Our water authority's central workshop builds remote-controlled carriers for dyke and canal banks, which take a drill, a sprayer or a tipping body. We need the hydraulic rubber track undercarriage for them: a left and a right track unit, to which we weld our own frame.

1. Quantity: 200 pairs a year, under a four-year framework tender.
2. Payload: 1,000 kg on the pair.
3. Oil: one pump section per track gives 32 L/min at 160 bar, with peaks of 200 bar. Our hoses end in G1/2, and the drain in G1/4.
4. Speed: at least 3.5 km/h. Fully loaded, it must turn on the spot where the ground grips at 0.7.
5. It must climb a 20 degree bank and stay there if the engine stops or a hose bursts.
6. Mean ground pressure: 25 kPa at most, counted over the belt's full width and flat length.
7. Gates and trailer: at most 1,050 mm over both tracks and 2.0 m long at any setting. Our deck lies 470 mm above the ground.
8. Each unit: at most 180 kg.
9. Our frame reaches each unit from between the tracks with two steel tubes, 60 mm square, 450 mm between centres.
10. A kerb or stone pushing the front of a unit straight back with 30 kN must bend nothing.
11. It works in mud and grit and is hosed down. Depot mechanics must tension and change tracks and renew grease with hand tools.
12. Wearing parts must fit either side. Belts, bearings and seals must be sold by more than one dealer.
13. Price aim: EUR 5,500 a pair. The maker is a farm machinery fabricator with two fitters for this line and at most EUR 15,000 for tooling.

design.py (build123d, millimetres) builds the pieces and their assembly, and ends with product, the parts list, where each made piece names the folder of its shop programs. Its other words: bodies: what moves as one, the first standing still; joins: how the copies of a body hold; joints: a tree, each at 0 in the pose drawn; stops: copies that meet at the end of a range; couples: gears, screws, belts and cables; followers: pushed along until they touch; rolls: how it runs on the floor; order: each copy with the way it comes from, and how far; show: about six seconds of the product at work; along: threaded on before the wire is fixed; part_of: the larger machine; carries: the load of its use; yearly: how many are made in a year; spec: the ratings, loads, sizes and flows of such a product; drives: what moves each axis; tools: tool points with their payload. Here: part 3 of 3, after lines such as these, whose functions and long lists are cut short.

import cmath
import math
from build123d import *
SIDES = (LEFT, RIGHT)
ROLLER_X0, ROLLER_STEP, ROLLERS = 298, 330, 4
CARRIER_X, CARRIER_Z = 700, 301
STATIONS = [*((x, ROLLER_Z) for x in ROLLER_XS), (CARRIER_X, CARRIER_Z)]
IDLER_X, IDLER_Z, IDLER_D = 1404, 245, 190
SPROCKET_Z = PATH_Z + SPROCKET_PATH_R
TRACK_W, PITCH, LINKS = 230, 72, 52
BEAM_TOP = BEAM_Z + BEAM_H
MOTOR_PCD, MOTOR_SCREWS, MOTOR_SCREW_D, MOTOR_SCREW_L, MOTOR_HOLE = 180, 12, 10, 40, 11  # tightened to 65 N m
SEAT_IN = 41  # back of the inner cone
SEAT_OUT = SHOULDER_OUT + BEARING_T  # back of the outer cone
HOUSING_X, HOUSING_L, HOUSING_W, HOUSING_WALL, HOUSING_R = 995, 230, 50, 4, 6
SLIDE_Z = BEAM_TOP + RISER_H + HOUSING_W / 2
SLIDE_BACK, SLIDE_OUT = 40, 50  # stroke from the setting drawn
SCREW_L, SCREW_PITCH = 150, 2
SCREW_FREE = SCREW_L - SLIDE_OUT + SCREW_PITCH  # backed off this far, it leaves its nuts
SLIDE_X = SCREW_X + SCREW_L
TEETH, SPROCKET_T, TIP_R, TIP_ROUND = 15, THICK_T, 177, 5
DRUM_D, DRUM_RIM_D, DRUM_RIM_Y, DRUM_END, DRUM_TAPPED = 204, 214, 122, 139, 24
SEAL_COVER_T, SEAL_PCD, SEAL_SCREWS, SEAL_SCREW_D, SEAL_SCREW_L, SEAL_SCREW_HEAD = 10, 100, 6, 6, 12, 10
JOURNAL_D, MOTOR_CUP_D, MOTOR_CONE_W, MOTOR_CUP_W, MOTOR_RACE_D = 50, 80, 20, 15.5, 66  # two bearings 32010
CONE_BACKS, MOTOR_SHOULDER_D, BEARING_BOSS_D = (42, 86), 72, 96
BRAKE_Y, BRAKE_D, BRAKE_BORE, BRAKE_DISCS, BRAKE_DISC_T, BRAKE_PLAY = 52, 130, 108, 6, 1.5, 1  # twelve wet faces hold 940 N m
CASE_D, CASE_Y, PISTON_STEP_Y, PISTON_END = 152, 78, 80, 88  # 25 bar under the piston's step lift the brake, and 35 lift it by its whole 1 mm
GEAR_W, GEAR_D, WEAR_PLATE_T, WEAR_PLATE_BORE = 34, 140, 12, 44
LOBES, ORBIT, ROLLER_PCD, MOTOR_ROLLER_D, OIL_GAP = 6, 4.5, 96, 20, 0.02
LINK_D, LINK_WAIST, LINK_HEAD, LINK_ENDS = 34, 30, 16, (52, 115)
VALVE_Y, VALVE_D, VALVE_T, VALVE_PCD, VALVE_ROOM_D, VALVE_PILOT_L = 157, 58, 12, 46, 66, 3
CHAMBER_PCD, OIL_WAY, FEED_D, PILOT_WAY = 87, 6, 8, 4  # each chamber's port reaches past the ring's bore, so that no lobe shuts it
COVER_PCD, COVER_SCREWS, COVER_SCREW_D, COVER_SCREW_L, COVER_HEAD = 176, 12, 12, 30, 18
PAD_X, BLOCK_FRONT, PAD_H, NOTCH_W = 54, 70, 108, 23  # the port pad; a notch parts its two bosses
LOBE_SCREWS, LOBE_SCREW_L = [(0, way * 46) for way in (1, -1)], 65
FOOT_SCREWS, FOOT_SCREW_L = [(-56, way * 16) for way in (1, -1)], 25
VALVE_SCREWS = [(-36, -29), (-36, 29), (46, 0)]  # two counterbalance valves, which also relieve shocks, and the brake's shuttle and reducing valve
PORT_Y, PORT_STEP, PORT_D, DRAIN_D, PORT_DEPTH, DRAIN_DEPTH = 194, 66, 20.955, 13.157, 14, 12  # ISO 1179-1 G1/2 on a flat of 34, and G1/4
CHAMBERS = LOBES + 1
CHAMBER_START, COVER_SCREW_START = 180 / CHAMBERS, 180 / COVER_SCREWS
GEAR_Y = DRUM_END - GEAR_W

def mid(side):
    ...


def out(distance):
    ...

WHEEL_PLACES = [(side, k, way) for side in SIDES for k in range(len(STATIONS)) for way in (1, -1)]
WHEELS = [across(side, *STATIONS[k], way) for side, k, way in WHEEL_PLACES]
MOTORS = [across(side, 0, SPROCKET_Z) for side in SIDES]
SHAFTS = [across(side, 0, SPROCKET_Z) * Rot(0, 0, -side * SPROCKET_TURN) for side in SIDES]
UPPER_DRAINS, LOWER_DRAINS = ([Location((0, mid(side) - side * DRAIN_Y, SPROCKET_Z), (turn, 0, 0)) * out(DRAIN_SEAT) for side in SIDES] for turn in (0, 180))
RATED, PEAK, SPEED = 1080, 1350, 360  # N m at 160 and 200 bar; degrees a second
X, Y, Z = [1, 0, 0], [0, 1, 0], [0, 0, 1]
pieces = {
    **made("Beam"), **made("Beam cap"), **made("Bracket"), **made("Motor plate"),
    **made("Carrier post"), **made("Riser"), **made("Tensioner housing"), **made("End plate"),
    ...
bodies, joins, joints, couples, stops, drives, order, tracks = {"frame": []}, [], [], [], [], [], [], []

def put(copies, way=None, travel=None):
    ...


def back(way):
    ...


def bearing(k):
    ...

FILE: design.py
for n, (side, name) in enumerate(zip(SIDES, ("left", "right")), 1):
    def own(piece, count=None):
        """This unit's copy of a piece, or its count of them."""
        return f"{piece}-{n}" if count is None else [f"{piece}-{(n - 1) * count + k + 1}" for k in range(count)]

    def hinge(joint, on, body, x, z, y=0):
        joints.append({"name": joint, "type": "hinge", "on": on, "moves": body, "at": [x, mid(side) + side * y, z], "axis": Y})

    outboard, inboard, steps = [0, side, 0], [0, -side, 0], []
    drive, axles, arms = f"{name} drive", own("Roller axle", len(STATIONS)), own("Fork arm", 2)

    # MIG fillet welds, in jigs. The sprocket is welded to its hub on both sides; copper sleeves shield the axles' seats.
    joins += [[own(a), own(b), "weld"] for a, b in (
        ("Beam", "Beam cap"), ("Beam", "Bracket"), ("Bracket", "Motor plate"),
        ("Beam", "Carrier post"), ("Beam", "Riser"), ("Riser", "Tensioner housing"), ("Tensioner housing", "End plate"), ("End plate", "Weld nut"),
        ("Slide", "Fork bridge"), ("Sprocket", "Sprocket hub"))]
    joins += [[own("Beam"), axle, "weld"] for axle in axles[:-1]] + [[own("Carrier post"), axles[-1], "weld"]] + [[own("Fork bridge"), arm, "weld"] for arm in arms]
    steps += [
        {"group": f"{name} nut plate", "steps": [put(own("End plate")), put(own("Weld nut"), X, 30)]},
        {"group": f"{name} motor mount", "steps": [put(own("Motor plate")), put(own("Bracket"), X, 40)]},
        put(own("Beam")),
        put(axles[:-1], back(Z), 40), put(own("Beam cap"), X, 30), put(own("Carrier post"), Z, 30), put(axles[-1], Z, 30), put(own("Riser"), Z, 30),
        put(own("Tensioner housing"), Z, 30), put(f"@{name} nut plate", back(X), 40), put(f"@{name} motor mount", back(X), 40)]

    # bottom and carrier wheels
    for w, (wheel_side, k, way) in enumerate(WHEEL_PLACES, 1):
        if wheel_side != side:
            continue
        body = f"{name} {'carrier' if k == ROLLERS else f'roller {k + 1}'} {'outer' if way == 1 else 'inner'}"
        away, rings = [0, side * way, 0], (2 * w - 1, 2 * w)
        bodies[body] = [f"{piece}-{w}" for piece in ("Wheel", "Hub cap", "Lip seal")] + [bearing(b)[0] for b in rings]
        joins += [[f"Wheel-{w}", bearing(b)[0], "press"] for b in rings] + [[f"Wheel-{w}", f"Lip seal-{w}", "press"], [axles[k], f"Seal sleeve-{w}", "press"]]
        joins.append([f"Wheel-{w}", f"Hub cap-{w}", "glue"])  # medium thread sealant locks and seals the cap; a spanner undoes it for fresh grease
        hinge(body, "frame", body, *STATIONS[k], way * (SEAT_IN + SEAT_OUT) / 2)
        # the track's inner face turns a wheel 2.35 times to the sprocket's once
        couples.append({"follows": body, "drive": drive, "between": [f"Wheel-{w}", own("Sprocket")], "belt": own("Track")})
        # both bearings and the room between them are packed with grease before the seal goes in
        steps += [{"group": body, "steps": [put(f"Wheel-{w}"), put(bearing(rings[0]), back(away), 40), put(bearing(rings[1]), away, 40), put(f"Lip seal-{w}", back(away), 20)]},
                  put(f"Seal sleeve-{w}", away, 80), put(f"@{body}", away, 80), put(f"Axle nut-{w}", away, 30), put(f"Hub cap-{w}", away, 35)]

    # idler, fork and tensioner
    ends = [len(WHEELS) + 2 * n - 1, len(WHEELS) + 2 * n]
    rings, collars, shims, o_rings = [len(WHEELS) + e for e in ends], own("Idler collar", 2), own("Idler shim", 2), own("Idler O-ring", 2)
    bodies[f"{name} fork"] = [*map(own, ("Slide", "Fork bridge", "Idler axle", "Idler bolt", "Idler washer", "Idler nut")), *arms, *collars, *shims, *o_rings, *(bearing(b)[1] for b in rings)]
    bodies[f"{name} idler"] = [own("Idler"), *(bearing(b)[0] for b in rings), *(f"Lip seal-{e}" for e in ends)]
    bodies[f"{name} screw"] = [own("Tension screw")]
    joins += [[own("Idler"), bearing(b)[0], "press"] for b in rings] + [[own("Idler"), f"Lip seal-{e}", "press"] for e in ends]
    joints += [{"name": f"{name} tension screw", "type": "screw", "on": "frame", "moves": f"{name} screw", "at": [HOUSING_X, mid(side), SLIDE_Z], "axis": X, "pitch": SCREW_PITCH,
                "range": [-360 * SCREW_FREE / SCREW_PITCH, 360 * SLIDE_OUT / SCREW_PITCH], "holds_by": [own("Jam nut"), own("Tension screw")], "comes_out": True},
               {"name": f"{name} tension slide", "type": "slide", "on": "frame", "moves": f"{name} fork", "at": [SLIDE_X, mid(side), SLIDE_Z], "axis": X, "range": [-SLIDE_BACK, SLIDE_OUT]}]
    # the bead between slide and bridge meets the housing 5 mm sooner, which leaves 85 mm of stroke
    stops += [{"joint": f"{name} tension slide", "at": -SLIDE_BACK, "between": [own("Fork bridge"), own("Tensioner housing")]},
              {"joint": f"{name} tension screw", "at": 360 * SLIDE_OUT / SCREW_PITCH, "between": [own("Tension screw"), own("Jam nut")]}]
    hinge(f"{name} idler", f"{name} fork", f"{name} idler", IDLER_X, IDLER_Z)
    couples.append({"follows": f"{name} idler", "drive": drive, "between": [own("Idler"), own("Sprocket")], "belt": own("Track")})
    steps += [
        {"group": f"{name} idler", "steps": [
            put(own("Idler")), put(bearing(rings[0]), outboard, 40), put(bearing(rings[1]), inboard, 40),
            put(own("Idler axle"), outboard, 70), put(shims[0], outboard, 20), put(shims[1], inboard, 20),
            put(f"Lip seal-{ends[0]}", outboard, 20), put(f"Lip seal-{ends[1]}", inboard, 20),
            {"group": f"{name} outer collar", "steps": [put(collars[0]), put(o_rings[0], inboard, 20)]}, put(f"@{name} outer collar", outboard, 30),
            {"group": f"{name} inner collar", "steps": [put(collars[1]), put(o_rings[1], outboard, 20)]}, put(f"@{name} inner collar", inboard, 30)]},
        {"group": f"{name} fork", "steps": [
            put(own("Slide")), put(own("Fork bridge"), X, 30), put(arms, X, 30), put(f"@{name} idler", X, 150),
            put(own("Idler bolt"), outboard, 120), put(own("Idler washer"), inboard, 40), put(own("Idler nut"), inboard, 40)]},
        put(f"@{name} fork", X, 210),
        {"group": f"{name} screw", "steps": [put(own("Tension screw")), put(own("Jam nut"), X, 110)]}, put(f"@{name} screw", back(X), 100)]

    # motor and sprocket
    turning = [*map(own, ("Motor shaft", "Motor bearing nut")), *own("Motor bearing cone", 2), *own("Motor brake disc", BRAKE_DISCS)]
    standing = [*(own(f"Motor {piece}") for piece in ("housing", "port block", "seal cover", "seal", "wear plate", "roller ring", "distributor",
                                                      "brake piston", "brake spring", "balance ring", "balance spring")),
                *(own(f"Motor {kind} O-ring") for kind in ("nose", "piston", "cover", "valve", "outer balance", "inner balance")),
                *own("Motor bearing cup", 2), *own("Motor gear O-ring", 3), *own("Motor brake line O-ring", 2), *own("Motor brake plate", BRAKE_DISCS),
                *own("Motor seal screw", SEAL_SCREWS), *own("Motor roller", CHAMBERS), *own("Motor tie screw", CHAMBERS), *own("Motor cover screw", COVER_SCREWS),
                *own("Motor block screw", len(FOOT_SCREWS)), *own("Motor lobe screw", len(LOBE_SCREWS)),
                *own("Motor valve cartridge", len(VALVE_SCREWS)), *own("Motor valve screw", len(VALVE_SCREWS)),
                *own("Motor tie washer", CHAMBERS), *own("Motor pilot seal", 2),
                *own("Motor pilot plug", 2), *own("Port plug", 2), *map(own, ("Drain plug", "Motor plug ring", "Motor case plug"))]
    links = [own("Motor drive link"), own("Motor valve drive")]
    bodies[f"{name} sprocket"] = [*map(own, ("Sprocket", "Sprocket hub", "Key", "Shaft washer", "Castle nut", "Split pin")), *turning]
    joins.append([own("Motor seal cover"), own("Motor seal"), "press"])
    bodies[f"{name} link"], bodies[f"{name} rotor"], bodies[f"{name} valve"] = links, [own("Motor rotor")], [own("Motor disc valve")]
    hinge(drive, "frame", f"{name} sprocket", 0, SPROCKET_Z, -sum(CONE_BACKS) / 2)
    hinge(f"{name} orbit", "frame", f"{name} link", 0, SPROCKET_Z, -LINK_ENDS[0])
    hinge(f"{name} rotor", f"{name} link", f"{name} rotor", ORBIT, SPROCKET_Z, -GEAR_Y - GEAR_W / 2)
    hinge(f"{name} valve", "frame", f"{name} valve", 0, SPROCKET_Z, -VALVE_Y - VALVE_T / 2)
    couples += [{"follows": f"{name} orbit", "drive": drive, "ratio": -LOBES, "between": [links[0], own("Motor shaft")], "unit": True},
                {"follows": f"{name} rotor", "drive": f"{name} orbit", "ratio": -CHAMBERS / LOBES, "between": [own("Motor rotor"), links[0]], "unit": True},
                {"follows": f"{name} valve", "drive": f"{name} orbit", "ratio": -1 / LOBES, "between": [own("Motor disc valve"), links[1]], "unit": True}]
    # 1:1 to the sprocket: 3.9 km/h and 6.3 kN of pull a side, of which a loaded turn on the spot asks 5.4; without oil pressure the brake is on
    drives.append({"joint": drive, "by": [own("Motor housing"), own("Motor shaft")], "rated": RATED, "peak": PEAK, "speed": SPEED, "brake": True})
    across_pin = list((SHAFTS[n - 1] * Pos(0, 1, 0)).position - SHAFTS[n - 1].position)
    over_key = list((SHAFTS[n - 1] * Pos(1, 0, 0)).position - SHAFTS[n - 1].position)
    steps += [
        put([*standing, *turning, *links, own("Motor rotor"), own("Motor disc valve")], inboard, 130),
        put(own("Motor lock washer", MOTOR_SCREWS), outboard, 30), put(own("Motor screw", MOTOR_SCREWS), outboard, 60), put(own("Key"), over_key, 12),
        {"group": f"{name} sprocket", "steps": [put(own("Sprocket")), put(own("Sprocket hub"), inboard, 40)]}, put(f"@{name} sprocket", outboard, 90),
        put(own("Shaft washer"), outboard, 40), put(own("Castle nut"), outboard, 40), put(own("Split pin"), across_pin, 50)]
    order += [{"group": f"{name} unit", "steps": steps}, put(f"@{name} unit", outboard, 300)]
    tracks.append(own("Track"))
# the endless tracks go on last, each hooked over its sprocket and levered over its slackened idler
order.append({"put": tracks, "in_place": "wound"})

PAYLOAD = 1000  # kg on the pair
SLACK = -360 * SLIDE_BACK / SCREW_PITCH
OIL_BAR, BRAKE_BAR, DRAIN_BAR = 160, 40, 2
IDLER_LOAD = 30000  # N on the unsprung idler over a bump or a stone; peak pull in reverse and the set tension give 17 kN


def point(place):
    return [round(v, 1) for v in place.position]


# No hoses, cables or boards come with the units. The buyer takes out the transport plugs, feeds each motor's two G1/2 ports with 32 L/min
# from a pump section and an open-centre valve of its own, and pipes the upper G1/4 drain to his tank; the lower one keeps its steel plug.
flows = []

for motor, drain in zip(MOTORS, UPPER_DRAINS):
    ports = {way: point(motor * Pos(BLOCK_FRONT - 2 * PORT_DEPTH, way * PORT_STEP / 2, -PORT_Y)) for way in (1, -1)}
    flows += [{"of": "oil", "bar": OIL_BAR, "in": port, "out": point(motor * Rot(0, 0, -way * 3 * CHAMBER_START) * Pos(CHAMBER_PCD / 2 - 2, 0, -DRUM_END - 2))}
              for way, port in ports.items()]  # from each port to a chamber
    flows += [{"of": "oil", "bar": BRAKE_BAR, "in": ports[1], "out": point(motor * Pos(CASE_D / 2 + 2, 0, -CASE_Y - 1))},  # to the brake's piston
              {"of": "oil", "bar": DRAIN_BAR, "in": point(motor * Pos(MOTOR_CUP_D / 2, 0, 2 - CONE_BACKS[1])),
               "out": point(drain * out(1 - DRAIN_DEPTH))}]  # from the bearings to the upper drain port

product = {
    "name": "Hydraulic rubber track undercarriage",
    "yearly": 200,
    "pieces": pieces, "bodies": bodies, "joins": joins, "joints": joints, "couples": couples, "stops": stops, "drives": drives, "order": order,
    # the track's tension, not a spring or weight, keeps each slide against its screw
    "followers": [{"joint": f"{name} tension slide", "between": [f"Slide-{n}", f"Tension screw-{n}"], "toward": -1} for n, name in ((1, "left"), (2, "right"))],
    "rolls": {"along": X, "wheels": [["left drive", "Sprocket-1"], ["right drive", "Sprocket-2"]]},  # each sprocket rolls along its track, which lies on the floor
    # the buyer's frame joins the two beams and brings the load; each unit's half stands at one point
    "tools": [{"on": f"Beam-{n}", "at": [CARRIER_X - ROLLER_STEP / 2, mid(side), BEAM_TOP], "payload_kg": PAYLOAD / 2} for n, side in enumerate(SIDES, 1)],
    "carries": [{"on": ["Beam-1", "Beam-2"], "newtons": round(9.81 * PAYLOAD)}],
    "show": [{"move": {"left tension screw": SLACK, "right tension screw": SLACK}, "seconds": 0.8},
             {"move": {"left tension screw": 0, "right tension screw": 0}, "seconds": 0.8},
             {"move": {"roll": TEETH * PITCH}, "seconds": 2.4}, {"move": {"roll": 0}, "seconds": 2.4}],
    "part_of": "tracked carrier",
    "spec": {"grams": 320000,
             "mates": [[f"{piece}-{n}", port] for piece, port in (("Motor port block", "G1/2"), ("Motor distributor", "G1/4")) for n in (1, 2)], "flows": flows,
             "loads": [*({"joint": f"{name} drive", "newton_metres": RATED} for name in ("left", "right")),
                       *({"on": f"Idler-{n}", "newtons": IDLER_LOAD, "way": back(X)} for n in (1, 2))]},
}
